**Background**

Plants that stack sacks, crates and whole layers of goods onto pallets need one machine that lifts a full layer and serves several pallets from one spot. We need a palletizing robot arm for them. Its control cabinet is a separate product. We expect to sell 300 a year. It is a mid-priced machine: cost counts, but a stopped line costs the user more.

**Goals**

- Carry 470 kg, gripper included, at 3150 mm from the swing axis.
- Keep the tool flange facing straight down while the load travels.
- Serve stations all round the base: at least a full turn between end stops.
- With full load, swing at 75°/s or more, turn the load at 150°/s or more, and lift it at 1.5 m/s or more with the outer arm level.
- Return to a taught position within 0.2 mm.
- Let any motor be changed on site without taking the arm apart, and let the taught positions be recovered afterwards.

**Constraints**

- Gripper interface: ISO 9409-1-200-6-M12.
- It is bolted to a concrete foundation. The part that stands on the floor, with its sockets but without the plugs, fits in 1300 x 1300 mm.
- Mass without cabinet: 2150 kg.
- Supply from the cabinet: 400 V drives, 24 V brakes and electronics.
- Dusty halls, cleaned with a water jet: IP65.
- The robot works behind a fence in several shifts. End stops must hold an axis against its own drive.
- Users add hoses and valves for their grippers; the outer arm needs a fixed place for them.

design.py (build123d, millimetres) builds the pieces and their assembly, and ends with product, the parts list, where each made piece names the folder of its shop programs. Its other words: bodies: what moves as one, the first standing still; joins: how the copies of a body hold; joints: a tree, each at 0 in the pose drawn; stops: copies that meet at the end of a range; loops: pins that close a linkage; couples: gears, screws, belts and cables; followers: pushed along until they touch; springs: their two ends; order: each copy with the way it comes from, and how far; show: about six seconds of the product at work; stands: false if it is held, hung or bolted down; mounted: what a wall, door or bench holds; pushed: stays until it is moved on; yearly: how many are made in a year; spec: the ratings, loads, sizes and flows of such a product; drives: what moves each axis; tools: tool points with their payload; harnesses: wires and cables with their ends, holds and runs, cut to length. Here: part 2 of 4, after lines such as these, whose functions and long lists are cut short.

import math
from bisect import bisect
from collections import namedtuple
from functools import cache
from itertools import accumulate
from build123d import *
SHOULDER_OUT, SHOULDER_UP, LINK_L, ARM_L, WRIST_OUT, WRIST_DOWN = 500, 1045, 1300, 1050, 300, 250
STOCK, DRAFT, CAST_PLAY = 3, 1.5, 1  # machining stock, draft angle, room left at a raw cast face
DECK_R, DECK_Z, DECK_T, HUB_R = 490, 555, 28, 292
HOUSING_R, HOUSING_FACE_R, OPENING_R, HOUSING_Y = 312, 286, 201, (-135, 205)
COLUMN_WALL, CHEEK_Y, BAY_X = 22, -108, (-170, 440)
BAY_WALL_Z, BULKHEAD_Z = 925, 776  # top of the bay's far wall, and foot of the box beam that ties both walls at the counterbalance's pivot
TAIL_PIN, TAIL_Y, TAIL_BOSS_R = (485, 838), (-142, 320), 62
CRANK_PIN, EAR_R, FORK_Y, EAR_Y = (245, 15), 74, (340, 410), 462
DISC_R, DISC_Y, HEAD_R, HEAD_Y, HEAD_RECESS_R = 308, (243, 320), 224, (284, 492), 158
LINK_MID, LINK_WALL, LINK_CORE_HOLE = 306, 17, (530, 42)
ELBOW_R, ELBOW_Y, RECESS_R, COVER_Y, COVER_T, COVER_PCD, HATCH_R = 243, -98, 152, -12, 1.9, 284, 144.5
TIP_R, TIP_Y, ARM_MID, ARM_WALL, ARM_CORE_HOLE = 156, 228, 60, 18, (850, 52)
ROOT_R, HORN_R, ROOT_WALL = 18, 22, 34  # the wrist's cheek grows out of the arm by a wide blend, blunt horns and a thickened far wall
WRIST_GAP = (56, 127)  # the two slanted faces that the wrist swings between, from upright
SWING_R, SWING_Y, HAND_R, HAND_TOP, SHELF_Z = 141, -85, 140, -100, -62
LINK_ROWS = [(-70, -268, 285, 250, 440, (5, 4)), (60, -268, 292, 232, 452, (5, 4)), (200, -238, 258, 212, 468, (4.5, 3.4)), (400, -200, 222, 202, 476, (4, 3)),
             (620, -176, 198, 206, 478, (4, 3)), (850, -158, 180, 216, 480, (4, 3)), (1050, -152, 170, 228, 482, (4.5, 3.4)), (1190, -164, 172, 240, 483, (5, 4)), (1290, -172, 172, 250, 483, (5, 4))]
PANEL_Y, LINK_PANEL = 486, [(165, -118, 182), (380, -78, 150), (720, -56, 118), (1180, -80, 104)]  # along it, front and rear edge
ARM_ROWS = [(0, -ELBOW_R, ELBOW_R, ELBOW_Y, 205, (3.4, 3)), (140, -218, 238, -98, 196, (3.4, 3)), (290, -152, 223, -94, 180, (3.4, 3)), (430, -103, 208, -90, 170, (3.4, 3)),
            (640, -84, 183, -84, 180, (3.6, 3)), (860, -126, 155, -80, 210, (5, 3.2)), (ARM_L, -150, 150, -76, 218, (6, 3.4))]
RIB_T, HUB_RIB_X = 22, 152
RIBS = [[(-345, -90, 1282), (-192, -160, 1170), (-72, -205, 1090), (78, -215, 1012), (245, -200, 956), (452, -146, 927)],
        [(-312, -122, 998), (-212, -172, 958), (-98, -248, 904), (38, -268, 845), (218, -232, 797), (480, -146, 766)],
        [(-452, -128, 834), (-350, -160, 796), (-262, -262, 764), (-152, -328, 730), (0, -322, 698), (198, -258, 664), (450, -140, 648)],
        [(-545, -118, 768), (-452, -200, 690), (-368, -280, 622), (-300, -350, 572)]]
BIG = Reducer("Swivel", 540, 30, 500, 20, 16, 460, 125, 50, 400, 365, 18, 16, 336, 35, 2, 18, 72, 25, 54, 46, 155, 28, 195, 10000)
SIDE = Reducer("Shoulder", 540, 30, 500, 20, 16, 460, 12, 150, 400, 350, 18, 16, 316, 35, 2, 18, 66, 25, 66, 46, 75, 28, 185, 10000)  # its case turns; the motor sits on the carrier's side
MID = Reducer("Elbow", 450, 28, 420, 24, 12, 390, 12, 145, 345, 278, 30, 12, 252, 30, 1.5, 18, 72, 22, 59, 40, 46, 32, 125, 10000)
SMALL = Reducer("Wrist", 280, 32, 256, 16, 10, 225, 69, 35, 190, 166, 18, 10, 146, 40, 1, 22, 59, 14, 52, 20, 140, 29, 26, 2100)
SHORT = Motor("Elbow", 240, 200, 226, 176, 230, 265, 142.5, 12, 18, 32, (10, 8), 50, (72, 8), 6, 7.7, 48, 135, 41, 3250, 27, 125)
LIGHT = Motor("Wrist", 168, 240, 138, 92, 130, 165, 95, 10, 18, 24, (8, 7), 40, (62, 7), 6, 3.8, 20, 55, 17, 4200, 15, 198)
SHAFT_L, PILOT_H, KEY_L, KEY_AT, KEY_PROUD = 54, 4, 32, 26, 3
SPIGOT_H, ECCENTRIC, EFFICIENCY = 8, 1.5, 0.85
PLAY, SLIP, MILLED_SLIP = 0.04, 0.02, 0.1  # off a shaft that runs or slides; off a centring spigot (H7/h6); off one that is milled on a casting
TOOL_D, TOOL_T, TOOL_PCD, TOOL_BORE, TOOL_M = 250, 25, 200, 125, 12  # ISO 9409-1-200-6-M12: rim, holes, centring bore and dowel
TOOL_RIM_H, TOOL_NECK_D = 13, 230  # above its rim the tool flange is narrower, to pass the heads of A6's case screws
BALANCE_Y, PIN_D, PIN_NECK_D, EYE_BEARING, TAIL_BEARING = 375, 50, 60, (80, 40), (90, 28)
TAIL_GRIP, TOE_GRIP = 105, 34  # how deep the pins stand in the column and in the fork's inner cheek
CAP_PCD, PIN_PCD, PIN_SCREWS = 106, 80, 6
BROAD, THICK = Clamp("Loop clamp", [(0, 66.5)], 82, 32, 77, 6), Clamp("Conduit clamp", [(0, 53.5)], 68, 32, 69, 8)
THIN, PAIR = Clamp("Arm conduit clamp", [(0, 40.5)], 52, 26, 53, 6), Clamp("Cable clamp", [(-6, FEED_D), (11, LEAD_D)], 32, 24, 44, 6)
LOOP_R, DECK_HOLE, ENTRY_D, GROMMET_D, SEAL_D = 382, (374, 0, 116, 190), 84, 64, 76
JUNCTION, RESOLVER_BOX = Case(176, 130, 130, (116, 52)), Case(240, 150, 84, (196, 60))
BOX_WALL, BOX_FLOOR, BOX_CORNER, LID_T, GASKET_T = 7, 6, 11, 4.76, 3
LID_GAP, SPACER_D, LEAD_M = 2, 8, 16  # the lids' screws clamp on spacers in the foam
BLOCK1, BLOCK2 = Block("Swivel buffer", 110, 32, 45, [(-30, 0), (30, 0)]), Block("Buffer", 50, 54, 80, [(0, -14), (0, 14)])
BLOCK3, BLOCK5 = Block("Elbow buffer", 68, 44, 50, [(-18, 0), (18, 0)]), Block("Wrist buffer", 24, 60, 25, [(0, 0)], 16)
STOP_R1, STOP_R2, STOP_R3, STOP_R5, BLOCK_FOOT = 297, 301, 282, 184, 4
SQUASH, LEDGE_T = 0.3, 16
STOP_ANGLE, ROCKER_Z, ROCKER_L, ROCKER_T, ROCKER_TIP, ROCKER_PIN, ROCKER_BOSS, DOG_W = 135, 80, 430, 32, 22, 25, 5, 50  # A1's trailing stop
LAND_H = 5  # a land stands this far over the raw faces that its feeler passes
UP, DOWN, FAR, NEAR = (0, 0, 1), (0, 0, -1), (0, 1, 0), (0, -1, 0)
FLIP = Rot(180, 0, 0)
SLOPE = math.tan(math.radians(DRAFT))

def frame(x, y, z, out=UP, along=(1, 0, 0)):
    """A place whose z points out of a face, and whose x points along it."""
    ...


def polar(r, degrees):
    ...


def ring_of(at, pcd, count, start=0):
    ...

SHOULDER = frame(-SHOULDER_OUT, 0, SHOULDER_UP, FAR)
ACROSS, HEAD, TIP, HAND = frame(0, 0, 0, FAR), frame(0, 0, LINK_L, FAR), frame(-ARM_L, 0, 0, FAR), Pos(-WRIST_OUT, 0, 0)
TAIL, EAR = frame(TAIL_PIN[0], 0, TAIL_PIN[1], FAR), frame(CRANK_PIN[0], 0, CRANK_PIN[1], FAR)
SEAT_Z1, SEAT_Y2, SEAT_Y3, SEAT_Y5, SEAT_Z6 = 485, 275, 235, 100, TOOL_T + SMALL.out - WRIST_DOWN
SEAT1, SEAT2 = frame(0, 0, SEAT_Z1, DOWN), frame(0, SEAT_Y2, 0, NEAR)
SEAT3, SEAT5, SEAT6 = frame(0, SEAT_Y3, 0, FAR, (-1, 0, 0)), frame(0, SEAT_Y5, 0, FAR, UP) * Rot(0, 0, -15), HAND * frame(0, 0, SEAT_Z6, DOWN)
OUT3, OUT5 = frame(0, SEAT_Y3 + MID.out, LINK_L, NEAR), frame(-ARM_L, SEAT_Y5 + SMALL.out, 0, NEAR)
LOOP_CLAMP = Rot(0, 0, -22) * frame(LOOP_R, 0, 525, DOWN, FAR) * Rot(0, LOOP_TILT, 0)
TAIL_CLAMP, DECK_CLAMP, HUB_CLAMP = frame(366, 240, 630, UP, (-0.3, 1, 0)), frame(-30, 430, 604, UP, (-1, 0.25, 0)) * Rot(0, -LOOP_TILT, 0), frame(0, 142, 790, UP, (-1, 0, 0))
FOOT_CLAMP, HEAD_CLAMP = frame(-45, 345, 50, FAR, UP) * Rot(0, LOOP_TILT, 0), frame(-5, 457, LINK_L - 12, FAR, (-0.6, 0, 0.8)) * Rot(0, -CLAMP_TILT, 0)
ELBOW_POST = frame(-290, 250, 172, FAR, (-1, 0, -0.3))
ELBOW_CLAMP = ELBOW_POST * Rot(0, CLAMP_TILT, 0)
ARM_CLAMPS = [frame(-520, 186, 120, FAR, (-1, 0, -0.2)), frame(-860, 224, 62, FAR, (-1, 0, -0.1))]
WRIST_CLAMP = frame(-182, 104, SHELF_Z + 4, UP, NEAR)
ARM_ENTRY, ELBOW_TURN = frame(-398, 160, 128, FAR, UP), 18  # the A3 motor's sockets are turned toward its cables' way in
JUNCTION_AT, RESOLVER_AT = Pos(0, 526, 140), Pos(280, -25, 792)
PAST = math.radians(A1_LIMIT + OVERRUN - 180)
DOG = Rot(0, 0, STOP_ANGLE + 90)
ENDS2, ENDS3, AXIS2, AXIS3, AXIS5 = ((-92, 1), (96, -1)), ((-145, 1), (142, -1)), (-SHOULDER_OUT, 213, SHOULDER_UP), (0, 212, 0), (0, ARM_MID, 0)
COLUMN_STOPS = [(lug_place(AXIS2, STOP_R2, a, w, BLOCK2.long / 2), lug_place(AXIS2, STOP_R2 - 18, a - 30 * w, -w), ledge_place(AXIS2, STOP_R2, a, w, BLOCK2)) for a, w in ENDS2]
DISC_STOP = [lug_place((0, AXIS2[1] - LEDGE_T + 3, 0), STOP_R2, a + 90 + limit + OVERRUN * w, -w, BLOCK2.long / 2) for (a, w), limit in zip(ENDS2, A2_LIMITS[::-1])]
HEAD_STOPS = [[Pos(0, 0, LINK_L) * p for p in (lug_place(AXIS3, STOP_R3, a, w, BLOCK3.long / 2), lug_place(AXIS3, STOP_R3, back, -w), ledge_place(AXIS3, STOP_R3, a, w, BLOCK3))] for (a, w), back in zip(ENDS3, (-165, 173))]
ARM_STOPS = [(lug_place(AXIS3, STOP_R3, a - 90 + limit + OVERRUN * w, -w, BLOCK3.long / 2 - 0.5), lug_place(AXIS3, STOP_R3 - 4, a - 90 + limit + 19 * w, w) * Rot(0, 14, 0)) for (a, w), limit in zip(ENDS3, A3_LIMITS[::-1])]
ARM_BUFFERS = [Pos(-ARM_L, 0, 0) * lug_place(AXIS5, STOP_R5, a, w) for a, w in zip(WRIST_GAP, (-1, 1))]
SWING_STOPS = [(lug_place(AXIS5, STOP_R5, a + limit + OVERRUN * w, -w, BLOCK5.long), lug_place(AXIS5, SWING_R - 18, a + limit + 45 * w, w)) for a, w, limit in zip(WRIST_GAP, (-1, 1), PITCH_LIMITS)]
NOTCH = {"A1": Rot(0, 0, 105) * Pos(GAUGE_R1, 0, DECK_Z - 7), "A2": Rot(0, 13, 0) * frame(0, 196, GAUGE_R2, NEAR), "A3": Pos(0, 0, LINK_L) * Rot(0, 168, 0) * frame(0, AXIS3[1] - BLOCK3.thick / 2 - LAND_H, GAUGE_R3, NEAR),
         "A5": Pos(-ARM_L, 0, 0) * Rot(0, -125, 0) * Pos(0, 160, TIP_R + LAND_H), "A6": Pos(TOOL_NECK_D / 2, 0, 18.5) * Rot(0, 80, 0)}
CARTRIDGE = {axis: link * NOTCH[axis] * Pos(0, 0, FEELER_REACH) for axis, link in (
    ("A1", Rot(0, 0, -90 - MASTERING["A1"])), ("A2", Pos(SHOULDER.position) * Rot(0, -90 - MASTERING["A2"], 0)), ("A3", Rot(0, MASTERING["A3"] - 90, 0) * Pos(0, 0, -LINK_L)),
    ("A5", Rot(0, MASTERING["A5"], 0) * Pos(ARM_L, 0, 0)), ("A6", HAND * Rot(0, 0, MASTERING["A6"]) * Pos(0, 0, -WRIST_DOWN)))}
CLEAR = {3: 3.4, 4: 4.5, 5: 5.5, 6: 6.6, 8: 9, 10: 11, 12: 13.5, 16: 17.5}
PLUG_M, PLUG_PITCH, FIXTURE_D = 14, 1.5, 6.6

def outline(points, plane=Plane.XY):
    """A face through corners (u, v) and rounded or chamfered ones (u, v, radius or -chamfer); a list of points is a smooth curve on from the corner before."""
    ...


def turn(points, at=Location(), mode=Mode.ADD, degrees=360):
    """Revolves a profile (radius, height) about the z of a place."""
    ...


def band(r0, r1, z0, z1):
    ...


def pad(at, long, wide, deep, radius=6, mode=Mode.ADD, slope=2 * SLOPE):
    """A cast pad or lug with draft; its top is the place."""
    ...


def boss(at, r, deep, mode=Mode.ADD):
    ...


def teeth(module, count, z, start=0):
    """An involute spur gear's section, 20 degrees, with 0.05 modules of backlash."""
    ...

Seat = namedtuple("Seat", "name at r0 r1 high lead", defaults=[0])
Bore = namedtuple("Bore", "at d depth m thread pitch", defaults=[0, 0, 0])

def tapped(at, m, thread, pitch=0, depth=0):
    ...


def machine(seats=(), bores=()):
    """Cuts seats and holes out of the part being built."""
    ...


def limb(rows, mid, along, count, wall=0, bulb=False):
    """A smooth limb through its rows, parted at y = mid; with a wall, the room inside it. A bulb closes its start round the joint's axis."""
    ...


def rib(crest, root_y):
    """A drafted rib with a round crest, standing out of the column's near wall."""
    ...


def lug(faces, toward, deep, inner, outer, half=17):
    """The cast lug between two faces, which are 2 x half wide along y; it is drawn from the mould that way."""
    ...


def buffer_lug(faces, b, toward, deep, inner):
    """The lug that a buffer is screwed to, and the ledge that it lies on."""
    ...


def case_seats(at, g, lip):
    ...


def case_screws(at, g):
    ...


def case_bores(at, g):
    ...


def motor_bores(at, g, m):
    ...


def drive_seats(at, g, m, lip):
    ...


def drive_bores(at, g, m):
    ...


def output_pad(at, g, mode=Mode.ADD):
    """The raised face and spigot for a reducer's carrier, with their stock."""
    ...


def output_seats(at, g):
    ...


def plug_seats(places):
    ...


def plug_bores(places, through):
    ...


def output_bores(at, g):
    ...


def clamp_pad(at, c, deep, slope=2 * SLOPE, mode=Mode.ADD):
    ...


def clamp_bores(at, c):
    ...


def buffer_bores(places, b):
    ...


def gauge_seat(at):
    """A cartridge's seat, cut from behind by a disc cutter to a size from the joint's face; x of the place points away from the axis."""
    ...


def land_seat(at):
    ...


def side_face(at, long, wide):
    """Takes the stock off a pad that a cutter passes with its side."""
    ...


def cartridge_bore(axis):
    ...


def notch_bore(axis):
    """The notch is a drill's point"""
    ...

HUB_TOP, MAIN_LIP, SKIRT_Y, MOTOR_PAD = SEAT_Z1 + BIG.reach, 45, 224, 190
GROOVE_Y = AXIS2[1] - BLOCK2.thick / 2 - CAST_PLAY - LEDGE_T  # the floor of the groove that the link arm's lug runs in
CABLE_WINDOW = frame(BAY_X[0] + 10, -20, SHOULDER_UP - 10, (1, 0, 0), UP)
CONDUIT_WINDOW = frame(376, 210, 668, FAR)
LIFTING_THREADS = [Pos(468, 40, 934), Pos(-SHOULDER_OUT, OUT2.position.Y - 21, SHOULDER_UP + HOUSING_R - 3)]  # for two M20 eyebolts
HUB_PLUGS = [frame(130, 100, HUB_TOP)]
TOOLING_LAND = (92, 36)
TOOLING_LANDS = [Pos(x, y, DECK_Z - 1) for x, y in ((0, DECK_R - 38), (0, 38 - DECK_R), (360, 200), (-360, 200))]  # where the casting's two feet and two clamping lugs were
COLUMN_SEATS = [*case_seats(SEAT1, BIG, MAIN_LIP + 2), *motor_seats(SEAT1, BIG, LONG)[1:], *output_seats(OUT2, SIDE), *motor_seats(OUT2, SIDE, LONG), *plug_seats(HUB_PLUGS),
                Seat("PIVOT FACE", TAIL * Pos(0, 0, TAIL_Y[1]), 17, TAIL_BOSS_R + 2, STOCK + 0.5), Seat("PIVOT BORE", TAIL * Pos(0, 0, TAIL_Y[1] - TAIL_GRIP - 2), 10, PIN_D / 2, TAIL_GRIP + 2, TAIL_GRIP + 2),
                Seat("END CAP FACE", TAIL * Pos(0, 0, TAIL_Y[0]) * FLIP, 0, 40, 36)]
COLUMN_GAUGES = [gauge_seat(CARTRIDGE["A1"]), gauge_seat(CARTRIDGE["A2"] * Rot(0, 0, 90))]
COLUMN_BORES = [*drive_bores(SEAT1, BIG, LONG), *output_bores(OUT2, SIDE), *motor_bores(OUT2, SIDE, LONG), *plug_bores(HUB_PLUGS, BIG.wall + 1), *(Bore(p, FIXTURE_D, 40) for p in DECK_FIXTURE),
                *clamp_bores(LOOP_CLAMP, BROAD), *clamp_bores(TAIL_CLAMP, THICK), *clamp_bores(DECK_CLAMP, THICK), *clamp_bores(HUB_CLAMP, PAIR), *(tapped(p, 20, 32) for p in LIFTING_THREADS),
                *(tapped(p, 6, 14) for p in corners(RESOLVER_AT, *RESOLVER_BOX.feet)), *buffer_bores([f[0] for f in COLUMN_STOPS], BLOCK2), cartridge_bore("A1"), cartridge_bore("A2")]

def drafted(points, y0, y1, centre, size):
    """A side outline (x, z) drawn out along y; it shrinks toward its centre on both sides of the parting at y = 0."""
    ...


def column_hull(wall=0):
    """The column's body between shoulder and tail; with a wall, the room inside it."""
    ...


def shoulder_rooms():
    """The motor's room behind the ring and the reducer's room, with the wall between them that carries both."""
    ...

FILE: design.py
@cache
def column_casting():
    (front, back), deck = HOUSING_Y, DECK_Z + DECK_T
    bore = BIG.body_d / 2 - STOCK
    bulkhead = BAY_X[1] - COLUMN_WALL
    with BuildPart() as room:
        add(column_hull(COLUMN_WALL))
        extrude(outline([(bulkhead, 950), (bulkhead, BULKHEAD_Z), (620, BULKHEAD_Z), (620, BULKHEAD_Z + COLUMN_WALL), (BAY_X[1], BULKHEAD_Z + COLUMN_WALL, 15), (BAY_X[1], 950)], Plane.XZ), 230, both=True, mode=Mode.SUBTRACT)
    with BuildPart() as column:
        add(column_hull())
        for crest, root_y in zip(RIBS, (-85, -20, 10, 25)):
            add(rib(crest, root_y))
        add(room.part, mode=Mode.SUBTRACT)
        # The bay between the two walls holds the A1 motor and the resolver box; the far wall carries the counterbalance's pull to the shoulder
        extrude(outline([(BAY_X[0], 1400), (BAY_X[0], 660, 20), (bulkhead, 660, 20), (bulkhead, 1400)], Plane.XZ.offset(-CHEEK_Y)), 170 - CHEEK_Y, FAR, mode=Mode.SUBTRACT)
        extrude(outline([(BAY_X[0], 1400), (BAY_X[0], BAY_WALL_Z, 90), (bulkhead, BAY_WALL_Z, 6), (bulkhead, 1400)], Plane.XZ.offset(-160)), 60, FAR, mode=Mode.SUBTRACT)
        pad(CONDUIT_WINDOW, 110, 84, 45, 38, Mode.SUBTRACT, 0)
        for y in (-45, 110):  # the box beam's core is held through these
            turn(band(0, 28, -1, COLUMN_WALL + 1), frame(bulkhead, y, 850, (1, 0, 0), UP), Mode.SUBTRACT)
        # Deck and A1 hub
        turn([(0, SEAT_Z1 - STOCK), (BIG.flange_d / 2 + 3, SEAT_Z1 - STOCK), (BIG.flange_d / 2 + 5, DECK_Z, -8), (DECK_R, DECK_Z, 11), (DECK_R, deck - 2, 11), (HUB_R, deck + 8, 18), (HUB_R - 12, HUB_TOP - 7, 30), (170, HUB_TOP - 2), (0, HUB_TOP - 2)])
        pad(Pos(0, 0, HUB_TOP + STOCK), MOTOR_PAD, MOTOR_PAD, 8, 20)
        boss(HUB_PLUGS[0] * Pos(0, 0, STOCK), 16, 8)
        loft([outline([(HUB_RIB_X - w, deck - 8), (HUB_RIB_X + w, deck - 8), (HUB_RIB_X + w - 1, z, w - 2), (HUB_RIB_X - w + 1, z, w - 2)], Plane.XZ.offset(out)) for w, z, out in ((13, HUB_TOP - 8, 215), (7, deck, 450))], ruled=True)
        for place in TOOLING_LANDS:
            pad(place * FLIP, *TOOLING_LAND, 13, slope=0)
        # Shoulder housing with its dished and beaded ring
        turn([(0, front + 30), (OPENING_R - 4, front + 30), (HOUSING_FACE_R - 20, front + 7), (HOUSING_FACE_R - 15, front, 6), (HOUSING_FACE_R, front, 8), (HOUSING_R - 2, -40, 200), (HOUSING_R, 0), (HOUSING_R - 6, back, -4),
              (SIDE.flange_d / 2 + 3, back), (SIDE.flange_d / 2 + 2, SKIRT_Y), (0, SKIRT_Y)], SHOULDER * Rot(0, 0, 30))
        (first, _), (last, _) = ENDS2
        turn([(SIDE.flange_d / 2 + 3, GROOVE_Y), (HOUSING_R + 60, GROOVE_Y), (HOUSING_R + 60, SKIRT_Y + 1), (SIDE.flange_d / 2 + 1, SKIRT_Y + 1)], SHOULDER * Rot(0, 0, first - 99), Mode.SUBTRACT, last - first + 18)
        # Bosses of the counterbalance pivot, cored through
        turn([(30, 170), (TAIL_BOSS_R + 14, 170), (TAIL_BOSS_R, TAIL_Y[1] + STOCK), (0, TAIL_Y[1] + STOCK), (0, TAIL_Y[1] - TAIL_GRIP), (30, TAIL_Y[1] - TAIL_GRIP)], TAIL)
        turn(band(0, 30, 100, 205), TAIL, Mode.SUBTRACT)
        turn(band(0, 52, TAIL_Y[0] - 6, TAIL_Y[0] + 50), TAIL)
        turn(band(0, PIN_D / 2 - STOCK, TAIL_Y[0] - 50, TAIL_Y[1] + 50), TAIL, Mode.SUBTRACT)
        pad(LIFTING_THREADS[0], 64, 64, 48, 12)
        for place, c, deep in ((LOOP_CLAMP, BROAD, 45), (TAIL_CLAMP, THICK, 60), (DECK_CLAMP, THICK, 34)):
            clamp_pad(place, c, deep)
        pad(HUB_CLAMP * Pos(0, -8), PAIR.wide + 4, 76, 30)
        for side in (-1, 1):
            pad(RESOLVER_AT * Pos(side * RESOLVER_BOX.feet[0] / 2, -30), 30, 152, 26)
        for faces in COLUMN_STOPS:
            buffer_lug(faces, BLOCK2, FAR, BLOCK2.thick + 2 * LEDGE_T, 34)
        turn([(0, SKIRT_Y), (SIDE.flange_d / 2 - 1, SKIRT_Y), (SIDE.flange_d / 2, SKIRT_Y + 30), (0, SKIRT_Y + 30)], SHOULDER, Mode.SUBTRACT)  # the case screws' heads pass inside the lugs
        flank = lambda r: DOG_W / 2 - (r - STOP_R1) * math.tan(PAST)
        extrude(DOG * outline([(266, -flank(266)), (335, -flank(335), 6), (335, flank(335), 6), (266, flank(266))], Plane.XY.offset(SEAT_Z1 + 1)), DECK_Z - SEAT_Z1, UP)
        boss(CARTRIDGE["A1"] * Pos(0, 0, STOCK), 18, 28)
        pad(CARTRIDGE["A2"] * Pos(0, -20, STOCK), 36, 76, 23, 16)
        # Cored rooms: A1 gear room, A2 gear room, A2 motor room with its cable window, cable way in the deck
        turn([(0, SEAT_Z1 - 10), (bore, SEAT_Z1 - 10), (bore, SEAT_Z1 + MAIN_LIP), (bore + 22, SEAT_Z1 + MAIN_LIP, -8), (bore + 22, HUB_TOP - BIG.wall, -18), (0, HUB_TOP - BIG.wall)], mode=Mode.SUBTRACT)
        add(shoulder_rooms(), mode=Mode.SUBTRACT)
        pad(CABLE_WINDOW, 130, 110, 110, 30, Mode.SUBTRACT, 0)
        pad(Pos(*DECK_HOLE[:2], DECK_Z + 45), *DECK_HOLE[2:], 46, 50, Mode.SUBTRACT, 0)
    return column.part


def make_rotating_column():
    with BuildPart() as column:
        add(column_casting())
        pad(Pos(0, 0, HUB_TOP + STOCK + 1), MOTOR_PAD + 2, MOTOR_PAD + 2, STOCK + 1, mode=Mode.SUBTRACT)
        machine(COLUMN_SEATS + COLUMN_GAUGES, COLUMN_BORES)
    return column.part


# ---------------------------------------------------------------- link arm
LINK_CAP = frame(-20, 207, LINK_CORE_HOLE[0], NEAR)
BEARING_Y = (BALANCE_Y - EYE_BEARING[1] / 2, BALANCE_Y + EYE_BEARING[1] / 2)
EAR_FACE, FORK_FACE, TOE_CORE_R = EAR * Pos(0, 0, EAR_Y), EAR * Pos(0, 0, BEARING_Y[0]), PIN_D / 2 - STOCK
HEAD_FLOOR = OUT3.position.Y + MID.plate + STOCK
ARCH = [(420, -200), (215, -200), (178, -10), [(130, 62), (60, 104), (-40, 118), (-140, 98), (-235, 40), (-330, -60)], (-330, -260), (420, -260)]
LINK_SEATS = [*case_seats(SEAT2, SIDE, SIDE.spigot + 2), *output_seats(OUT3, MID), Seat("PIN FLANGE FACE", EAR_FACE, 0, 53, STOCK + 0.5),
              Seat("PIN BORE", EAR * Pos(0, 0, FORK_Y[1] - 2), 0, PIN_NECK_D / 2, EAR_Y - FORK_Y[1] + 2, EAR_Y - FORK_Y[1] + 2), Seat("BOSS IN THE FORK", FORK_FACE, 10, PIN_NECK_D / 2 - 0.4, STOCK + 0.5),
              Seat("CAP FACE", LINK_CAP, 0, LINK_CORE_HOLE[1] / 2 + 4, 6), Seat("CORE HOLE", LINK_CAP * Pos(0, 0, -22), 0, LINK_CORE_HOLE[1] / 2, 22), land_seat(NOTCH["A2"]), land_seat(NOTCH["A3"])]
TOE_SEAT = Seat("TOE BORE", FORK_FACE * Pos(0, 0, -TOE_GRIP), 0, PIN_D / 2, TOE_GRIP)
LINK_FIXTURE = ring_of(ACROSS * Pos(0, 0, DISC_Y[1]), 2 * DISC_R - 30, 6, 60)[:2]  # holes that hold it on the mill
LINK_EARTH = frame(-140, DISC_Y[1], 40, FAR)
HEAD_WINDOW = Pos(35, HEAD_FLOOR + 1, LINK_L - HEAD_RECESS_R) * Rot(-8, 0, 0)  # the sill of the conduit's way into the head's recess, clear above the screws' track
LINK_BORES = [*(Bore(p, FIXTURE_D, DISC_Y[1] - DISC_Y[0] + 1) for p in LINK_FIXTURE), *case_bores(SEAT2, SIDE), *output_bores(OUT3, MID), *(tapped(p, 8, 18) for p in ring_of(EAR_FACE, PIN_PCD, PIN_SCREWS)),
              *clamp_bores(FOOT_CLAMP, THICK), *clamp_bores(HEAD_CLAMP, THICK), *buffer_bores([f[0] for f in HEAD_STOPS], BLOCK3), tapped(LINK_EARTH, 8, 14), notch_bore("A2"), notch_bore("A3")]


def link_limb(wall=0):
    return limb(LINK_ROWS, LINK_MID, UP, 16, wall)


def panel(grow, y):
    front, rear = [(a - grow, z) for z, a, _ in LINK_PANEL], [(b + grow, z) for z, _, b in LINK_PANEL[::-1]]
    foot = LINK_PANEL[0][0] - 2 * grow
    return outline([(front[0][0], foot), front[1:], rear[0], [*rear[1:-1], (rear[-1][0], foot)]], Plane.XZ.offset(-y))


def link_disc(mode=Mode.ADD):
    inner, outer = DISC_Y
    skirt, floor, bore = SIDE.flange_d / 2 + 7, SEAT_Y2 + SIDE.spigot + 6, SIDE.body_d / 2 - STOCK
    return turn([(0, floor), (bore - 1, floor), (bore, SEAT_Y2 - STOCK), (skirt, SEAT_Y2 - STOCK), (skirt + 2, inner), (DISC_R - 2, inner, -3), (DISC_R, LINK_MID), (DISC_R - 1, outer, 5), (0, outer)], ACROSS * Rot(0, 0, 90), mode)


def head_room(out=5):
    """The cored room of the elbow's reducer."""
    with BuildPart() as room:
        turn([(0, HEAD_Y[0] - out), (MID.body_d / 2 + 7, HEAD_Y[0] - out), (MID.body_d / 2 + 7, LINK_MID), (MID.body_d / 2 + 5, OUT3.position.Y + 5, -3), (0, OUT3.position.Y + 5)], HEAD)
        output_pad(OUT3, MID, Mode.SUBTRACT)
    return room.part


@cache
def link_skin():
    with BuildPart() as link:
        add(link_limb())
        # Room for the column's housing and the forearm's hub
        turn([(0, 150), (DISC_R + 32, 150), (DISC_R + 26, DISC_Y[0] + 6, 8), (DISC_R - 12, DISC_Y[0] + 6), (DISC_R - 14, 299), (0, 299)], ACROSS * Rot(0, 0, 90), Mode.SUBTRACT)
        turn([(0, 150), (ELBOW_R + 7, 150), (ELBOW_R - 1, HEAD_Y[0] + 6, 10), (0, HEAD_Y[0] + 6)], HEAD * Rot(0, 0, -90), Mode.SUBTRACT)
        link_disc()
        turn([(0, HEAD_Y[0]), (HEAD_R - 1, HEAD_Y[0], 5), (HEAD_R, LINK_MID), (HEAD_R - 5, 395, 150), (HEAD_RECESS_R + 22, HEAD_Y[1], 12), (0, HEAD_Y[1])], HEAD * Rot(0, 0, -90))
        add(head_room(), mode=Mode.SUBTRACT)
        # Ear for the counterbalance, raised panel, type plate pads, and the long flute between them
        turn([(0, LINK_MID - 10), (EAR_R + 3, LINK_MID - 10, -4), (EAR_R + 4, LINK_MID), (EAR_R, EAR_Y + STOCK, 14), (0, EAR_Y + STOCK)], EAR)
        loft([panel(0, PANEL_Y), panel(34, PANEL_Y - 44)], ruled=True)
        pad(frame(58, PANEL_Y + 4, 270, FAR), 140, 85, 8, slope=0.4)
        pad(frame(-62, PANEL_Y + 4, 285, FAR), 50, 70, 8, slope=0.4)
        pad(frame(25, PANEL_Y + 4, 1060, FAR), 130, 80, 8, slope=0.4)
        turn([(0, 290), [(28, 400), (40, 660), (28, 920), (0, 1030)]], Pos(48, PANEL_Y + 27, 0) * Rot(0, 0, 90), Mode.SUBTRACT)
        lug(DISC_STOP, NEAR, LINK_MID - GROOVE_Y - 4, BLOCK2.wide / 2 - 3, BLOCK2.wide / 2, BLOCK2.thick / 2)
        for faces in HEAD_STOPS:
            buffer_lug(faces, BLOCK3, NEAR, LINK_MID - AXIS3[1] + BLOCK3.thick / 2, BLOCK3.wide / 2 - 2)
        pad(NOTCH["A2"] * Pos(0, 12, -LAND_H), 26, 44, 54)
        for axis in ("A2", "A3"):
            boss(NOTCH[axis] * Pos(0, 0, STOCK), 9, LAND_H + STOCK + 1)
        pad(frame(64, 196, 394, NEAR), 26, 56, 26, 8, slope=0.4)
        pad(frame(-86, 200, 382, NEAR), 16, 50, 18, 6, slope=0.4)
        pad(frame(-25, 196, 985, NEAR), 56, 60, 50, 10, slope=0.25)
    return link.part


@cache
def link_prints():
    """Where the link's hollow opens: the arch at its foot, the fork for the rod, and the recess in its head."""
    with BuildPart() as prints:
        extrude(outline(ARCH, Plane.XZ.offset(-DISC_Y[1])), 200, FAR)
        extrude(outline([(120, -230), (400, -230), (400, 190), (250, 130, 30), (120, 100)], Plane.XZ.offset(-FORK_Y[0])), FORK_Y[1] - FORK_Y[0], FAR)
        turn([(0, STOCK), (PIN_NECK_D / 2 - 1, STOCK), (PIN_NECK_D / 2 - 0.8, -1), (34, -7), (50, FORK_Y[0] - BEARING_Y[0]), (0, FORK_Y[0] - BEARING_Y[0])], FORK_FACE, Mode.SUBTRACT)
        turn([(0, -TOE_GRIP - 3), (TOE_CORE_R, -TOE_GRIP - 3, 2), (TOE_CORE_R, STOCK + 1), (0, STOCK + 1)], FORK_FACE)
        turn([(0, HEAD_FLOOR), (HEAD_RECESS_R - 2, HEAD_FLOOR, 5), (HEAD_RECESS_R + 2, HEAD_Y[1]), (HEAD_RECESS_R - 1, HEAD_Y[1] + 60), (0, HEAD_Y[1] + 60)], HEAD)
        clamp_pad(HEAD_CLAMP, THICK, 72, mode=Mode.SUBTRACT)
    return prints.part


@cache
def link_room():
    with BuildPart() as room:
        add(link_limb(LINK_WALL))
        turn([(0, 150), (DISC_R + 50, 150), (DISC_R + 46, DISC_Y[1], 50), (0, DISC_Y[1])], ACROSS * Rot(0, 0, 90), Mode.SUBTRACT)
        turn([(0, 150), (ELBOW_R + 24, 150), (ELBOW_R + 18, HEAD_Y[0] + 26), (HEAD_R - 6, HEAD_Y[0] + 40), (HEAD_R - 10, 520), (0, 520)], HEAD * Rot(0, 0, -90), Mode.SUBTRACT)
        turn(band(0, EAR_R - 8, 250, 500), EAR, Mode.SUBTRACT)
        extrude(outline(band(-400, 400, -100, 10), Plane.XZ.offset(-200)), 300, FAR, mode=Mode.SUBTRACT)
        add(link_prints())
        pad(HEAD_WINDOW * Pos(0, 32, 50), 150, 64, 140, 24, slope=0)
        clamp_pad(FOOT_CLAMP, THICK, 40, mode=Mode.SUBTRACT)
    return room.part


def make_link_arm():
    with BuildPart() as link:
        add(link_skin())
        add(link_room(), mode=Mode.SUBTRACT)
        machine([*LINK_SEATS, TOE_SEAT], LINK_BORES)
    return link.part


# ---------------------------------------------------------------- forearm
ARM_CAPS = [frame(-ARM_CORE_HOLE[0], -76, 0, NEAR), frame(-ARM_CORE_HOLE[0], 202, -20, FAR)]  # the core's two prints at this end
ELBOW_LUG = Rot(0, 27, 0) * frame(0, ARM_MID, 300)
TIP_BOSS, TIP_THREAD = (TIP * Pos(*polar(132, a), TIP_Y + high) for a, high in ((215, 5), (78, 0)))  # the thread takes an eyebolt
ARM_FIXTURE = [ELBOW_LUG * frame(x, 30, z, FAR) for x, z in ((0, -16), (0, -34))]  # holes that hold it on the mill
ARM_DRAIN = frame(0, ARM_MID, -ELBOW_R, DOWN)  # lets condensed water out of the motor's room
MOTOR_Y3 = SEAT_Y3 - MID.reach
HAND_HOLE = Pos(-205, ARM_MID, 224) * Rot(0, -6, 0)  # to the plugs of the A3 motor; water runs off its ledge to both sides
Hatch = namedtuple("Hatch", "hole ledge pcd screws")
ELBOW_HATCH, HAND_HATCH, RUBBER_T, SQUEEZE = Hatch(COVER_PCD / 2 - 7, RECESS_R, COVER_PCD, 8), Hatch(55, 72, 125, 6), 2, 0.3
MOTOR_SEAT3 = SEAT3 * Rot(0, 0, ELBOW_TURN)
COVER_AT = MOTOR_SEAT3 * Pos(0, 0, COVER_Y - SEAT_Y3) * FLIP * Rot(0, 0, 180 / ELBOW_HATCH.screws)  # the motor's corners and sockets pass between the lugs of its screws
ARM_PAD = frame(-385, 180, -10, FAR)
LOAD_PAD = Pos(-306, ARM_MID, 233)  # takes the holder of a gripper's hoses, or a valve block
ARM_SEATS = [*drive_seats(SEAT3, MID, SHORT, MID.spigot + 2), *output_seats(OUT5, SMALL), Seat("COVER LEDGE", COVER_AT, ELBOW_HATCH.hole - 6, RECESS_R - 2, STOCK + 0.5),
             *(s for p, deep in zip(ARM_CAPS, (ARM_WALL + 6, ROOT_WALL + 12)) for s in (Seat("CAP FACE", p, 0, ARM_CORE_HOLE[1] / 2 + 4, 12), Seat("CORE HOLE", p * Pos(0, 0, -deep), 0, ARM_CORE_HOLE[1] / 2, deep))),
             Seat("GROMMET FACE", ARM_ENTRY, 0, GROMMET_D / 2 + 9, 18), Seat("CABLE WAY", ARM_ENTRY * Pos(0, 0, -40), 0, GROMMET_D / 2, 40)]
COVER_SCREWS, HAND_SCREWS = (ring_of(at, h.pcd, h.screws) for at, h in ((COVER_AT, ELBOW_HATCH), (HAND_HOLE, HAND_HATCH)))
ARM_GAUGE = gauge_seat(CARTRIDGE["A3"] * Rot(0, 0, 90))
ARM_BORES = [*case_bores(SEAT3, MID), *motor_bores(MOTOR_SEAT3, MID, SHORT), *output_bores(OUT5, SMALL), *(tapped(p, 4, 10) for p in COVER_SCREWS + HAND_SCREWS), *(Bore(p, FIXTURE_D, 62) for p in ARM_FIXTURE),
             *clamp_bores(ELBOW_CLAMP, THICK), *(b for p in ARM_CLAMPS for b in clamp_bores(p, THIN)), *buffer_bores(ARM_BUFFERS, BLOCK5), cartridge_bore("A3"), notch_bore("A5"),
             *(tapped(LOAD_PAD * Pos(0, y, 0.8), 8, 14) for y in (-40, 40)), tapped(ARM_DRAIN, 5, 8, depth=ARM_WALL + 3), tapped(TIP_THREAD, 12, 26)]


def arm_limb(wall=0):
    rows = [(x, a, b, near, far - (ROOT_WALL - wall) * (wall > 0 and x > ARM_CORE_HOLE[0]), n) for x, a, b, near, far, n in ARM_ROWS]
    return limb(rows, ARM_MID, (-1, 0, 0), 30, wall, bulb=True)


@cache
def arm_skin():
    dish = OUT5.position.Y + SMALL.plate + STOCK
    with BuildPart() as arm:
        add(arm_limb())
        turn([(0, ARM_MID), (ELBOW_R - 2, ARM_MID), (ELBOW_R - 7, SEAT_Y3 - 6, 5), (MID.flange_d / 2 + 4, SEAT_Y3 - 5), (MID.flange_d / 2 + 3, SEAT_Y3 + STOCK),
              (MID.body_d / 2 - STOCK, SEAT_Y3 + STOCK), (MID.body_d / 2 - STOCK - 1, MOTOR_Y3 + MID.wall), (0, MOTOR_Y3 + MID.wall)], ACROSS)
        turn([(0, ARM_MID - 20), (TIP_R - 1, ARM_MID - 20), (TIP_R, ARM_MID), (TIP_R - 4, TIP_Y, 12), (0, TIP_Y)], TIP * Rot(0, 0, 180))
        turn([(0, dish), (113, dish, 10), (120, TIP_Y + 5), (0, TIP_Y + 5)], TIP, Mode.SUBTRACT)
        pad(ELBOW_LUG, 30, 34, 74, 8, slope=0.3)
        pad(CARTRIDGE["A3"] * Pos(0, -32, STOCK), 36, 100, 42, 16)
        pad(NOTCH["A5"] * frame(0, 10, STOCK - 10, FAR), 20, 20, 30, 3, slope=SLOPE)
        for faces in ARM_STOPS:
            lug(faces, FAR, AXIS3[1] + BLOCK3.thick / 2 + LEDGE_T - ARM_MID, 49, BLOCK3.wide / 2, BLOCK3.thick / 2 + LEDGE_T)
        boss(TIP_BOSS, 11, 14)
        for side in (FAR, NEAR):
            pad(LOAD_PAD * frame(0, 70 * side[1], -20, side), 34, 40, 70, slope=SLOPE)
        turn([(0, STOCK), (GROMMET_D / 2 + 8, STOCK), (GROMMET_D / 2 + 10, -45), (0, -45)], ARM_ENTRY)
        pad(ARM_PAD, 110, 76, 32, slope=0.3)
        clamp_pad(ELBOW_POST * Pos(0, 0, 15), THICK, 193, SLOPE)
        pad(ELBOW_CLAMP * Pos(0, 0, 40), 70, 110, 40, mode=Mode.SUBTRACT)
        for place in ARM_CLAMPS:
            clamp_pad(place, THIN, 60)
    return arm.part

@cache
def arm_prints():
    """The notch that the wrist swings in, and where the forearm's hollow opens: the round recess at the elbow, two capped holes, and the hand hole."""
    cheek, (hole, ledge), (upper, lower) = OUT5.position.Y + 12, HAND_HATCH[:2], (polar(296, 90 - a) for a in WRIST_GAP)
    with BuildPart() as prints:
        with BuildSketch(Plane.XZ.offset(130)) as gap:
            with Locations((-ARM_L, 0)):
                Circle(SWING_R + 9)
                add(outline([(0, 0), upper, (upper[0], 230), (-230, 230), (-230, -230), (lower[0], -230), lower]))
            fillet(gap.vertices().sort_by_distance((-ARM_L, 0, 0))[:2], HORN_R)
        extrude(gap.sketch, cheek + 130, FAR)
        fillet(prints.faces().sort_by(Axis.Y)[-1].edges(), ROOT_R)
        turn([(0, ELBOW_Y - 60), (RECESS_R - 2, ELBOW_Y - 60), (RECESS_R + 0.5, ELBOW_Y + 22), (RECESS_R, COVER_Y - STOCK), (0, COVER_Y - STOCK)], ACROSS)
        for place in ARM_CAPS:
            turn([(0, -60), (ARM_CORE_HOLE[1] / 2 - 2, -60), (ARM_CORE_HOLE[1] / 2 - 5, 50), (0, 50)], place)
        output_pad(OUT5, SMALL, Mode.SUBTRACT)
        turn([(0, -50), (hole, -50), (hole, 0), (ledge, 0), (ledge + 2, 45), (0, 45)], HAND_HOLE)
    return prints.part


@cache
def arm_room():
    with BuildPart() as room:
        add(arm_limb(ARM_WALL))
        turn([(0, -150), (RECESS_R + 20, -150), (RECESS_R + 14, COVER_Y + 20, 10), (0, COVER_Y + 20)], ACROSS, Mode.SUBTRACT)
        extrude(outline([(-ARM_L + x, *z) for x, *z in ((-50, -200), (295, -200), (156, -70, 8), (172, -20), (172, 20), (156, 70, 8), (345, 200), (-50, 200))], Plane.XZ.offset(150)), 400, FAR, mode=Mode.SUBTRACT)
        turn(band(0, HAND_HATCH.ledge + 12, -24, 20), HAND_HOLE, Mode.SUBTRACT)
        turn([(0, -30), (HATCH_R, -30), (HATCH_R, 100), (210, 110), (190, MOTOR_Y3 - STOCK, 14), (0, MOTOR_Y3 - STOCK)], ACROSS)
        for k in range(ELBOW_HATCH.screws):
            pad(COVER_AT * Rot(0, 0, 360 * k / ELBOW_HATCH.screws) * Pos(ELBOW_HATCH.hole + 11, 0, STOCK + 1), 22, 14, 22, 6, Mode.SUBTRACT, 0)
        add(arm_prints())
    return room.part


def make_forearm():
    with BuildPart() as arm:
        add(arm_skin())
        add(arm_room(), mode=Mode.SUBTRACT)
        side_face(NOTCH["A5"], 30, 40)
        machine([*ARM_SEATS, ARM_GAUGE], ARM_BORES)
    return arm.part


def flat_ring(inner, outer, thick, pcd, holes, hole_d, start=0):
    with BuildPart() as ring:
        with BuildSketch():
            Circle(outer)
            if inner:
                Circle(inner, mode=Mode.SUBTRACT)
            with PolarLocations(pcd / 2, holes, start):
                Circle(hole_d / 2, mode=Mode.SUBTRACT)
        extrude(amount=thick)
    return ring.part


def make_round_cover(h):
    return flat_ring(0, h.ledge - 2.5, COVER_T, h.pcd, h.screws, CLEAR[4])


def make_round_gasket(h):
    """Sheet rubber on the elbow's milled ledge; foam round spacers on the hand hole's cast one."""
    thick, hole_d = (RUBBER_T, CLEAR[4]) if h is ELBOW_HATCH else (GASKET_T, SPACER_D)
    return flat_ring(h.hole, h.ledge - 2.5, thick, h.pcd, h.screws, hole_d)


PRESSURE_T = 4.76


def make_pressure_ring():
    """It spreads the load of A5's carrier screws on the aluminium"""
    return flat_ring(SMALL.out_pcd / 2 - 12, SMALL.out_pcd / 2 + 12, PRESSURE_T, SMALL.out_pcd, SMALL.out_n, CLEAR[SMALL.out_m], 180 / SMALL.out_n)


# ---------------------------------------------------------------- swing frame and tool flange
WRIST_LIP = 34
HAND_PLUGS = [HAND * frame(0, HAND_R + 4, -135, FAR), frame(52, SWING_Y, -106, NEAR)]
SWING_SEATS = [*drive_seats(SEAT5, SMALL, LIGHT, WRIST_LIP + 2), *drive_seats(SEAT6, SMALL, LIGHT, WRIST_LIP + 2), *plug_seats(HAND_PLUGS)]
SWING_GAUGES, GAUGE_PAD = [CARTRIDGE["A5"], CARTRIDGE["A6"]], 38
SWING_BORES = [*drive_bores(SEAT5, SMALL, LIGHT), *drive_bores(SEAT6, SMALL, LIGHT), *plug_bores(HAND_PLUGS[:1], 34), *plug_bores(HAND_PLUGS[1:], 92), *clamp_bores(WRIST_CLAMP, THIN),
               cartridge_bore("A5"), cartridge_bore("A6")._replace(depth=20)]


def gear_room(at, out=10):
    """The cored room of a wrist reducer; that of A5 runs on into the bridge between the two."""
    bore, roof = SMALL.body_d / 2, SMALL.wall - SMALL.reach
    neck = [(bore + 5, -SMALL.spigot - 4, 5), (76, -SMALL.spigot - 6, 10), (72, roof, 10)] if at is SEAT6 else [(bore + 4, roof, -6)]
    with BuildPart() as room:
        if at is SEAT5:
            extrude(outline([(-260, -167), (-55, -167, 70), (0, -112), (0, -80), (-260, -80)], Plane.XZ.offset(64)), 122, FAR)
            extrude(outline([(-198, -84), (-100, -84), (-100, 30), (-118, 30)], Plane.XZ.offset(64)), 56, FAR)
            turn([(0, -200), (HAND_R + 5, -200), (HAND_R + 5, -148), (HAND_R - 6, -137), (HAND_R - 6, -60), (0, -60)], HAND, Mode.SUBTRACT)  # a full wall round the threads of A6's case
            turn(band(0, SWING_R - 14, SWING_Y, SEAT_Y5 + roof - 4), ACROSS, Mode.SUBTRACT)
        turn([(0, out), (bore - STOCK, out), (bore - STOCK, -WRIST_LIP), (bore + 5, -WRIST_LIP), *neck, (0, roof)], at)
    return room.part


@cache
def swing_skin():
    motor_y, motor_z, under = SEAT_Y5 - SMALL.reach - STOCK, SEAT_Z6 + SMALL.reach + STOCK, SEAT_Z6 + 5
    with BuildPart() as swing:
        add(drafted([(-WRIST_OUT, under), (-45, under, 90), (66, -118), (0, SHELF_Z), (-WRIST_OUT, SHELF_Z)], SWING_Y + 3, 88, (-150, -120), 60))
        add(drafted([(-225, -80), (-60, -80), (-60, 122), (-105, 88)], SWING_Y + 3, 10, (-90, -70), 90))
        turn([(0, SWING_Y), (SWING_R - 3, SWING_Y, 18), (SWING_R, 0), (SWING_R - 2, SEAT_Y5 + STOCK), (0, SEAT_Y5 + STOCK)], ACROSS)
        turn([(0, SEAT_Z6 - STOCK), (HAND_R, SEAT_Z6 - STOCK), (HAND_R, HAND_TOP, 14), (LIGHT.corner + 10, HAND_TOP + 5, 12), (LIGHT.corner, motor_z), (0, motor_z)], HAND)
        # A fairing runs from the motor's pad down into a shallow scallop in the housing's near side
        turn([(80, HAND_TOP - 10), (HAND_R - 3, HAND_TOP - 10), [(112, HAND_TOP + 16), (LIGHT.corner, motor_z - 6)], (80, motor_z - 6)], HAND * Rot(0, 0, 225), degrees=90)
        turn(band(0, 400, -50, 50), HAND * Pos(0, -HAND_R, -150) * Rot(-7, 0, 0) * Pos(0, -400), Mode.SUBTRACT)
        clamp_pad(WRIST_CLAMP * Pos(2, 0), THIN, 24)
        for faces in SWING_STOPS:
            lug(faces, FAR, ARM_MID + BLOCK5.thick / 2, 40, BLOCK5.wide / 2 - 1, BLOCK5.thick / 2)
        pad(CARTRIDGE["A5"] * frame(0, 18, STOCK - 19, FAR), 34, 38, 100, slope=SLOPE)
        extrude(CARTRIDGE["A6"] * outline([(17, STOCK, 2), (-16, STOCK), (-18, -2), (-28, -2), (-44, 22), (-44, -8), (17, -18, 4)], Plane.XZ), 18, both=True)
        boss(HAND_PLUGS[0] * Pos(0, 0, STOCK), 17, 20)
        turn([(0, motor_y), (LIGHT.corner + 8, motor_y, 5), (LIGHT.corner + 16, SWING_Y - 5), (0, SWING_Y - 5)], ACROSS, Mode.SUBTRACT)
        boss(HAND_PLUGS[1] * Pos(0, 0, STOCK), 17, 50)
    return swing.part


def make_swing_frame():
    with BuildPart() as swing:
        add(swing_skin())
        add([gear_room(SEAT5), gear_room(SEAT6)], mode=Mode.SUBTRACT)
        for place in SWING_GAUGES:
            side_face(place, GAUGE_PAD + 4, GAUGE_PAD)
        machine(SWING_SEATS, SWING_BORES)
    return swing.part


TOOL_SINK, TOOL_DRAIN = 11, Pos(0, 0, 13) * FLIP  # the oil drain of A6 is sunk under the centring bore's floor
TOOL_PROFILE = [(0, 8), (TOOL_BORE / 2, 8), (TOOL_BORE / 2, 1), (TOOL_BORE / 2 + 1, 0), (TOOL_D / 2 - 1, 0), (TOOL_D / 2, 1), (TOOL_D / 2, TOOL_RIM_H - 1), (TOOL_D / 2 - 1, TOOL_RIM_H),
                (TOOL_NECK_D / 2, TOOL_RIM_H), (TOOL_NECK_D / 2, TOOL_T - 1), (TOOL_NECK_D / 2 - 1, TOOL_T),
                ((SMALL.pocket_d - SLIP) / 2, TOOL_T), ((SMALL.pocket_d - SLIP) / 2, TOOL_T + SPIGOT_H - 1), (SMALL.pocket_d / 2 - 1, TOOL_T + SPIGOT_H), (0, TOOL_T + SPIGOT_H)]
TOOL_SCREWS = ring_of(FLIP * Pos(0, 0, -TOOL_SINK), SMALL.out_pcd, SMALL.out_n, 180 / SMALL.out_n)
TOOL_SEATS, TOOL_DOWEL = [*(Seat("COUNTERBORE", p, 0, 9, TOOL_SINK) for p in TOOL_SCREWS), Seat("DRAIN PLUG SEAT", TOOL_DRAIN, 0, 11, 5)], Bore(FLIP * Pos(*polar(TOOL_PCD / 2, 30)), TOOL_M, 14)
TOOL_BORES = [*(Bore(p, CLEAR[SMALL.out_m], TOOL_T - TOOL_SINK + 1) for p in TOOL_SCREWS), *(tapped(p, TOOL_M, TOOL_T + 4) for p in ring_of(FLIP, TOOL_PCD, 6)), *plug_bores([TOOL_DRAIN], TOOL_T - 4), notch_bore("A6")]


def make_tool_flange():
    with BuildPart() as flange:
        turn(TOOL_PROFILE)
        machine(TOOL_SEATS, [*TOOL_BORES, TOOL_DOWEL])
    return flange.part


# ---------------------------------------------------------------- cycloidal reducers: z = 0 is the case flange's seat
def ratio(g):
    return g.pins * g.z2 / g.z1 + (g is not SIDE)


def gear_z(g):
    """Where the spur gears begin, in the carrier's pocket at the output end."""
    return g.out - SPIGOT_H - 11 - g.face


def race(g):
    """A main bearing's inner radius, outer radius and width, and where the two begin."""
    b = (g.body_d - g.carrier_d) / 2
    return g.carrier_d / 2 - 0.4 * b, g.carrier_d / 2 + 0.5 * b, 0.8 * b, (2 - g.spigot + 0.2 * b, gear_z(g) - 6 - 0.8 * b)


def disc_z(g):
    """Where the two cycloid discs begin, and their thickness."""
    _, _, width, (first, second) = race(g)
    thick = (second - first - width - 3) / 2
    return (first + width + 1, first + width + 2 + thick), thick


def cranks(g, at=Location()):
    return ring_of(at, g.module * (g.z1 + g.z2), 3)


def posts(g):
    return ring_of(Location(), 0.58 * g.carrier_d, 3, 60), 0.1 * g.carrier_d


def centre_r(g):
    return 15 if g is SMALL else 29


def make_reducer_case(g):
    _, outer, width, (first, second) = race(g)
    r, pin_r, lip_r, end, groove = (g.body_d - SLIP) / 2, g.carrier_d / 2 + 3, g.carrier_d / 2 + 8, g.out - 3, -9
    nose = [(r, g.flange_t), (r, end - 1), (r - 1, end)] if end > g.flange_t else []
    with BuildPart() as case:
        turn([(outer, -g.spigot), (r - 1, -g.spigot), (r, 1 - g.spigot), (r, groove), (r - 2.4, groove), (r - 2.4, groove + 4), (r, groove + 4), (r, 0), (g.flange_d / 2, 0), (g.flange_d / 2, g.flange_t, -1.5), *nose,
              (lip_r, end), (lip_r, second + width), (outer, second + width), (outer, second), (pin_r, second), (pin_r, first + width), (outer, first + width)])
        machine(bores=[Bore(p * Pos(0, 0, g.flange_t), CLEAR[g.case_m], g.flange_t + 1) for p in case_screws(Location(), g)])
    return case.part


def carrier_bores(g):
    return [tapped(p, g.out_m, 1.5 * g.out_m + 6) for p in ring_of(Pos(0, 0, g.out), g.out_pcd, g.out_n, 180 / g.out_n)]


def make_reducer_carrier(g):
    """Its shoulder and the collar of its rear flange preload the two main bearings."""
    inner, outer, width, (first, second) = race(g)
    r, pocket, floor, groove = g.carrier_d / 2, g.pocket_d / 2, gear_z(g) - 2, g.out - 6
    back, collar_r = 2 - g.spigot, (inner + outer) / 2
    places, post_r = posts(g)
    with BuildPart() as carrier:
        turn([(centre_r(g), second), (inner, second), (inner, second + width), (r - 2, second + width), (r, second + width + 2), (r, g.out - 1), (r - 1, g.out), (pocket + 0.5, g.out), (pocket, g.out - 0.5),
              (pocket, groove + 4), (pocket + 2.4, groove + 4), (pocket + 2.4, groove), (pocket, groove), (pocket, floor), (centre_r(g), floor)])
        turn([(centre_r(g), back), (collar_r, back), (collar_r, first), (inner, first), (inner, first + width), (centre_r(g), first + width)])
        for p in places:
            turn(band(0, post_r, first + 1, second + 1), p)
        for p in cranks(g):
            turn(band(0, g.crank_d / 2, -g.spigot, floor + 1), p, Mode.SUBTRACT)
        machine(bores=carrier_bores(g))
    return carrier.part


def make_main_bearing(g, outside):
    """One ring of an angular-contact roller bearing; the inner one carries the row of rollers."""
    inner, outer, width, _ = race(g)
    cup = [(0.86, 0), (1, 0), (1, 1), (0.56, 1)]
    cone = [(0, 0), (0.5, 0), (0.5, 0.12), (0.79, 0.22), (0.59, 0.89), (0.3, 0.78), (0.24, 1), (0, 1)]
    with BuildPart() as ring:
        turn([(inner + a * (outer - inner), b * width) for a, b in (cup if outside else cone)])
    return ring.part


def make_cycloid_disc(g):
    """Its lobes and the case's pins are left plain"""
    places, post_r = posts(g)
    with BuildPart() as disc:
        with BuildSketch():
            Circle(g.carrier_d / 2 + 2.5 - ECCENTRIC)
            Circle(centre_r(g) + ECCENTRIC, mode=Mode.SUBTRACT)
            with Locations(places):
                Circle(post_r + ECCENTRIC + 1, mode=Mode.SUBTRACT)
            with Locations(cranks(g)):
                Circle(g.crank_d / 2 + 3, mode=Mode.SUBTRACT)
        extrude(amount=disc_z(g)[1])
    return disc.part


def make_crankshaft(g):
    starts, thick = disc_z(g)
    with BuildPart() as crank:
        extrude(teeth(g.module, g.z2, gear_z(g), 180 + 180 / g.z2), g.face, UP)
        turn(band(0, (g.crank_d - 2 * PLAY) / 2, 3 - g.spigot, gear_z(g)))
        for z, side in zip(starts, (1, -1)):
            turn(band(0, g.crank_d / 2 + 3 - PLAY, z, z + thick), Pos(side * ECCENTRIC, 0))
    return crank.part


def make_lip_seal(d, od, w):
    """The oil is under it; its lip is drawn free, smaller than the shaft."""
    r, h = d / 2, (od - d) / 2
    with BuildPart() as seal:
        turn([(r + a * h, (1 - b) * w) for a, b in ((0.2, 0), (0.95, 0), (1, 0.1), (1, 1), (0.75, 1), (0.72, 0.3), (0.35, 0.3), (0.35, 0.92), (0.15, 0.92), (-0.12, 0.75), (-0.12, 0.68), (0.17, 0.3))])
    return seal.part


def make_o_ring(bore, cord):
    with BuildPart() as ring:
        Torus((bore + cord) / 2, cord / 2)
    return ring.part


def make_quad_ring(bore, cord):
    with BuildPart() as ring:
        turn(broken(bore / 2, bore / 2 + cord, -cord / 2, cord / 2, 0.3 * cord))
    return ring.part


# ---------------------------------------------------------------- servo motors: z = 0 is the flange's face, the shaft points to +z
def motor_inside(m):
    """Stator's radius and bore, and where front bearing, stator, brake, rear bearing and resolver lie"""
    end = -m.length
    return m.stator / 2, m.bore / 2, dict(front=(-20, -4), stator=(end + 84, -24), brake=(end + 52, end + 80), rear=(end + 32, end + 48), resolver=(end + 10, end + 28))


def journal(m):
    """Bore and outside of the rotor's bearings."""
    return (35, 72) if m.shaft > 30 else (30, 62)


def socket_places(m):
    """The feet of the power and the resolver socket."""
    return [frame(m.square / 2, y, -m.socket_at, (1, 0, 0), UP) for y in ((25, -25) if m is LIGHT else (19, -27))]


def motor_section(m, half, z):
    cut = half * 2 - (m.pcd / 2 - 4 + half - m.square / 2) * math.sqrt(2)
    return outline([(*tuple(Vector(half, side * (half - cut)).rotate(Axis.Z, 90 * k))[:2], 8) for k in range(4) for side in (-1, 1)], Plane.XY.offset(z))


def handle_bores(m):
    """Two handles are screwed into the A3 motor's back to guide it into the elbow"""
    return [tapped(p, 8, 14) for p in ring_of(Pos(0, 0, 12 - m.length) * FLIP, 0.85 * m.square, 2, 90) if m is SHORT]


def make_motor_case(m):
    stator_r, _, at = motor_inside(m)
    half, end, (bore, outside) = m.square / 2, -m.length, journal(m)
    with BuildPart() as case:
        extrude(motor_section(m, half - 1.5, -m.flange_t), m.length - m.flange_t - 12, DOWN)
        # Cooling ribs; end shields and the belt that carries the sockets
        with BuildSketch(Plane.XY.offset(-m.flange_t)):
            with PolarLocations(half - 1.5, 4):
                with GridLocations(0, 0.075 * m.square, 1, 5):
                    Rectangle(6, 0.04 * m.square)
        extrude(amount=end + 66 + m.flange_t, mode=Mode.SUBTRACT)
        for z, width in ((-m.flange_t, 22), (end + 66, 46), *([] if m is LIGHT else [(24 - m.socket_at, 48)])):
            extrude(motor_section(m, half, z), width, DOWN)
        for p in ring_of(Location(), m.pcd + 2, 4, 45):
            turn(band(0, m.screw + 1.5, end, -m.flange_t), p, Mode.SUBTRACT)
        with BuildSketch():
            Rectangle(m.square, m.square)
            Circle(m.corner, mode=Mode.INTERSECT)
            with PolarLocations(m.pcd / 2, 4, 45):
                Circle(CLEAR[m.screw] / 2, mode=Mode.SUBTRACT)
        extrude(amount=-m.flange_t)
        turn([(0, 0), ((m.pilot - SLIP) / 2, 0), ((m.pilot - SLIP) / 2, PILOT_H - 0.5), (m.pilot / 2 - 0.5, PILOT_H), (0, PILOT_H)])
        # Eight-sided resolver cap with its screws, and the plug over the shaft's end
        extrude(outline([(*polar(0.38 * m.square, 22.5 + 45 * k), 8) for k in range(8)], Plane.XY.offset(end + 5)), 8, UP)
        turn([(0, end + 3), (11, end + 3), (11, end), (0.24 * m.square, end, 3), (0.25 * m.square, end + 6), (0, end + 6)])
        for p in ring_of(Pos(0, 0, end + 5), 0.62 * m.square, 4, 45):
            turn([(0, -2), (2, -2), (2, -4.5), (4.2, -4.5, -0.5), (4.2, 1), (0, 1)], p)
        machine(bores=handle_bores(m))
        turn([(0, PILOT_H), (bore / 2 + 0.5, PILOT_H), (bore / 2 + 0.5, -3), (outside / 2 - 5, -3), (outside / 2 - 5, at["front"][1]), (outside / 2, at["front"][1]), (outside / 2, at["front"][0]), (stator_r, at["front"][0]),
              (stator_r, at["brake"][0]), (outside / 2, at["brake"][0]), (outside / 2, at["rear"][0]), (26, at["rear"][0]), (26, end + 8), (0, end + 8)], mode=Mode.SUBTRACT)
    return case.part


def make_stator(m):
    r, bore, at = motor_inside(m)
    z0, z1 = at["stator"]
    with BuildPart() as stator:
        turn([(bore, z0 + 12), (bore + 3, z0 + 12), (bore + 3, z0, -4), (r - 5, z0, -4), (r - 5, z0 + 12), (r, z0 + 12), (r, z1 - 12), (r - 5, z1 - 12), (r - 5, z1, -4), (bore + 3, z1, -4), (bore + 3, z1 - 12), (bore, z1 - 12)])
    return stator.part


def make_brake(m):
    r, _, at = motor_inside(m)
    (z0, z1), hub = at["brake"], journal(m)[0] / 2 + 0.5
    with BuildPart() as brake:
        turn([(hub, z0), (r - 8, z0), (r - 8, z1), (hub, z1), (hub, z1 - 3.8), (r - 15, z1 - 3.8), (r - 15, z1 - 8.2), (hub, z1 - 8.2)])
    return brake.part


def make_resolver():
    with BuildPart() as resolver:
        turn(band(16.4, 26, 0, 18))
    return resolver.part


def key_place(m):
    return frame(m.shaft / 2 + KEY_PROUD - m.key[1], 0, KEY_AT, (1, 0, 0), UP)


def shaft_bore(m):
    return tapped(Pos(0, 0, SHAFT_L), m.draw, 22)


def make_rotor(m):
    """Shaft with magnet drum, brake disc and resolver rotor."""
    r, bore, at = motor_inside(m)
    j, s, (z0, z1), disc = journal(m)[0] / 2, (m.shaft - PLAY / 2) / 2, at["stator"], at["brake"][1] - 8
    with BuildPart() as rotor:
        turn([(0, at["resolver"][0]), (16, at["resolver"][0]), (16, at["resolver"][1] + 2), (j, at["resolver"][1] + 2), (j, disc), (r - 17, disc), (r - 17, disc + 4), (j, disc + 4), (j, z0 + 12), (bore - 1, z0 + 12),
              (bore - 1, z1 - 12), (j, z1 - 12), (j, PILOT_H + 1), (s, PILOT_H + 1), (s, SHAFT_L - 1), (s - 1, SHAFT_L), (0, SHAFT_L)])
        with BuildSketch(Plane(key_place(m))):
            SlotOverall(KEY_L, m.key[0])
        extrude(amount=m.key[1], mode=Mode.SUBTRACT)
        machine(bores=[shaft_bore(m)])
    return rotor.part


def make_key(m):
    with BuildPart() as key:
        with BuildSketch():
            SlotOverall(KEY_L, m.key[0])
        extrude(amount=m.key[1])
    return key.part


def make_bearing_ring(bore, outside, width, outer):
    middle = (bore + outside) / 4
    rib = [(middle + (0.04 if outer else 0) + dr, z) for dr, z in ((0, 0), (0, 0.25 * width - 0.04 * outer), (2, 0.25 * width - 0.04 * outer), (2, 0.75 * width + 0.04 * outer), (0, 0.75 * width + 0.04 * outer), (0, width))]
    edge = outside / 2 if outer else bore / 2
    with BuildPart() as ring:
        turn([*rib, (edge, width, -0.6), (edge, 0, -0.6)])
    return ring.part


# ---------------------------------------------------------------- input pinions, in the motor's frame
def pinion_teeth(g):
    start = g.reach + (g.out - gear_z(g) - g.face if g is SIDE else gear_z(g))
    return start - 1, start + g.face + 1


def pinion_profile(g, m):
    """The blank's outside, from the sleeve's mouth to the tip."""
    (z0, z1), tip, neck, sleeve, mouth = pinion_teeth(g), g.module * (g.z1 / 2 + 1), math.floor(g.module * (g.z1 - 2.5) - 0.2) / 2, m.sleeve / 2, PILOT_H + 1
    return [(sleeve - 1, mouth), (sleeve, mouth + 2), (sleeve, SHAFT_L + 8), (neck, SHAFT_L + 15), (neck, z0 - 8), (tip, z0), (tip, z1 - 0.5), (tip - 0.5, z1)]


def keyway_depth(m):
    return m.shaft / 2 + KEY_PROUD + 0.3


def notch(r, depth, z0, z1):
    return [(r, z0), (r + depth, z0), (r + depth, z1), (r, z1)]


KEYWAY_END, PINION_FLOOR = KEY_AT + KEY_L / 2 + 1, SHAFT_L + 3
RUN_OUT = (KEY_PROUD + 0.6, KEYWAY_END + 6, KEYWAY_END)  # depth and sides of the groove that the keyway's slotting tool runs out into


def make_pinion(g, m):
    (z0, z1), mouth = pinion_teeth(g), PILOT_H + 1
    with BuildPart() as gaps:
        turn(band(0, m.sleeve, z0 - 8, z1))
        extrude(teeth(g.module, g.z1, z0 - 8), z1 - z0 + 8, UP, mode=Mode.SUBTRACT)
    with BuildPart() as pinion:
        turn([*pinion_profile(g, m), (CLEAR[m.draw] / 2, z1), (CLEAR[m.draw] / 2, PINION_FLOOR), (m.shaft / 2, PINION_FLOOR), *notch(m.shaft / 2, *RUN_OUT), (m.shaft / 2, mouth + 0.5), (m.shaft / 2 + 0.5, mouth)])
        add(gaps.part, mode=Mode.SUBTRACT)
        extrude(outline(band(0, keyway_depth(m), -m.key[0] / 2, m.key[0] / 2), Plane.XY.offset(mouth)), KEYWAY_END - mouth, UP, mode=Mode.SUBTRACT)  # DIN 6885
    return pinion.part


# ---------------------------------------------------------------- counterbalance: z runs from the column's tail toward the link arm
def turned(profile, seats=(), bores=()):
    with BuildPart() as piece:
        turn(profile)
        machine(seats, bores)
    return piece.part


def broken(r0, r1, z0, z1, c=0.5):
    """A ring's profile with its four edges chamfered."""
    return [(r0, z0 + c), (r0 + c, z0), (r1 - c, z0), (r1, z0 + c), (r1, z1 - c), (r1 - c, z1), (r0 + c, z1), (r0, z1 - c)]


def eye_seats(width):
    od, w = EYE_BEARING
    return [Seat("BEARING SEAT", ACROSS * Pos(0, 0, -w / 2), 0, (od - PLAY) / 2, (width + w) / 2, (width + w) / 2), Seat("SHOULDER BORE", ACROSS * Pos(0, 0, -width / 2 - 0.5), 0, od / 2 - 5, (width - w) / 2 + 0.5)]
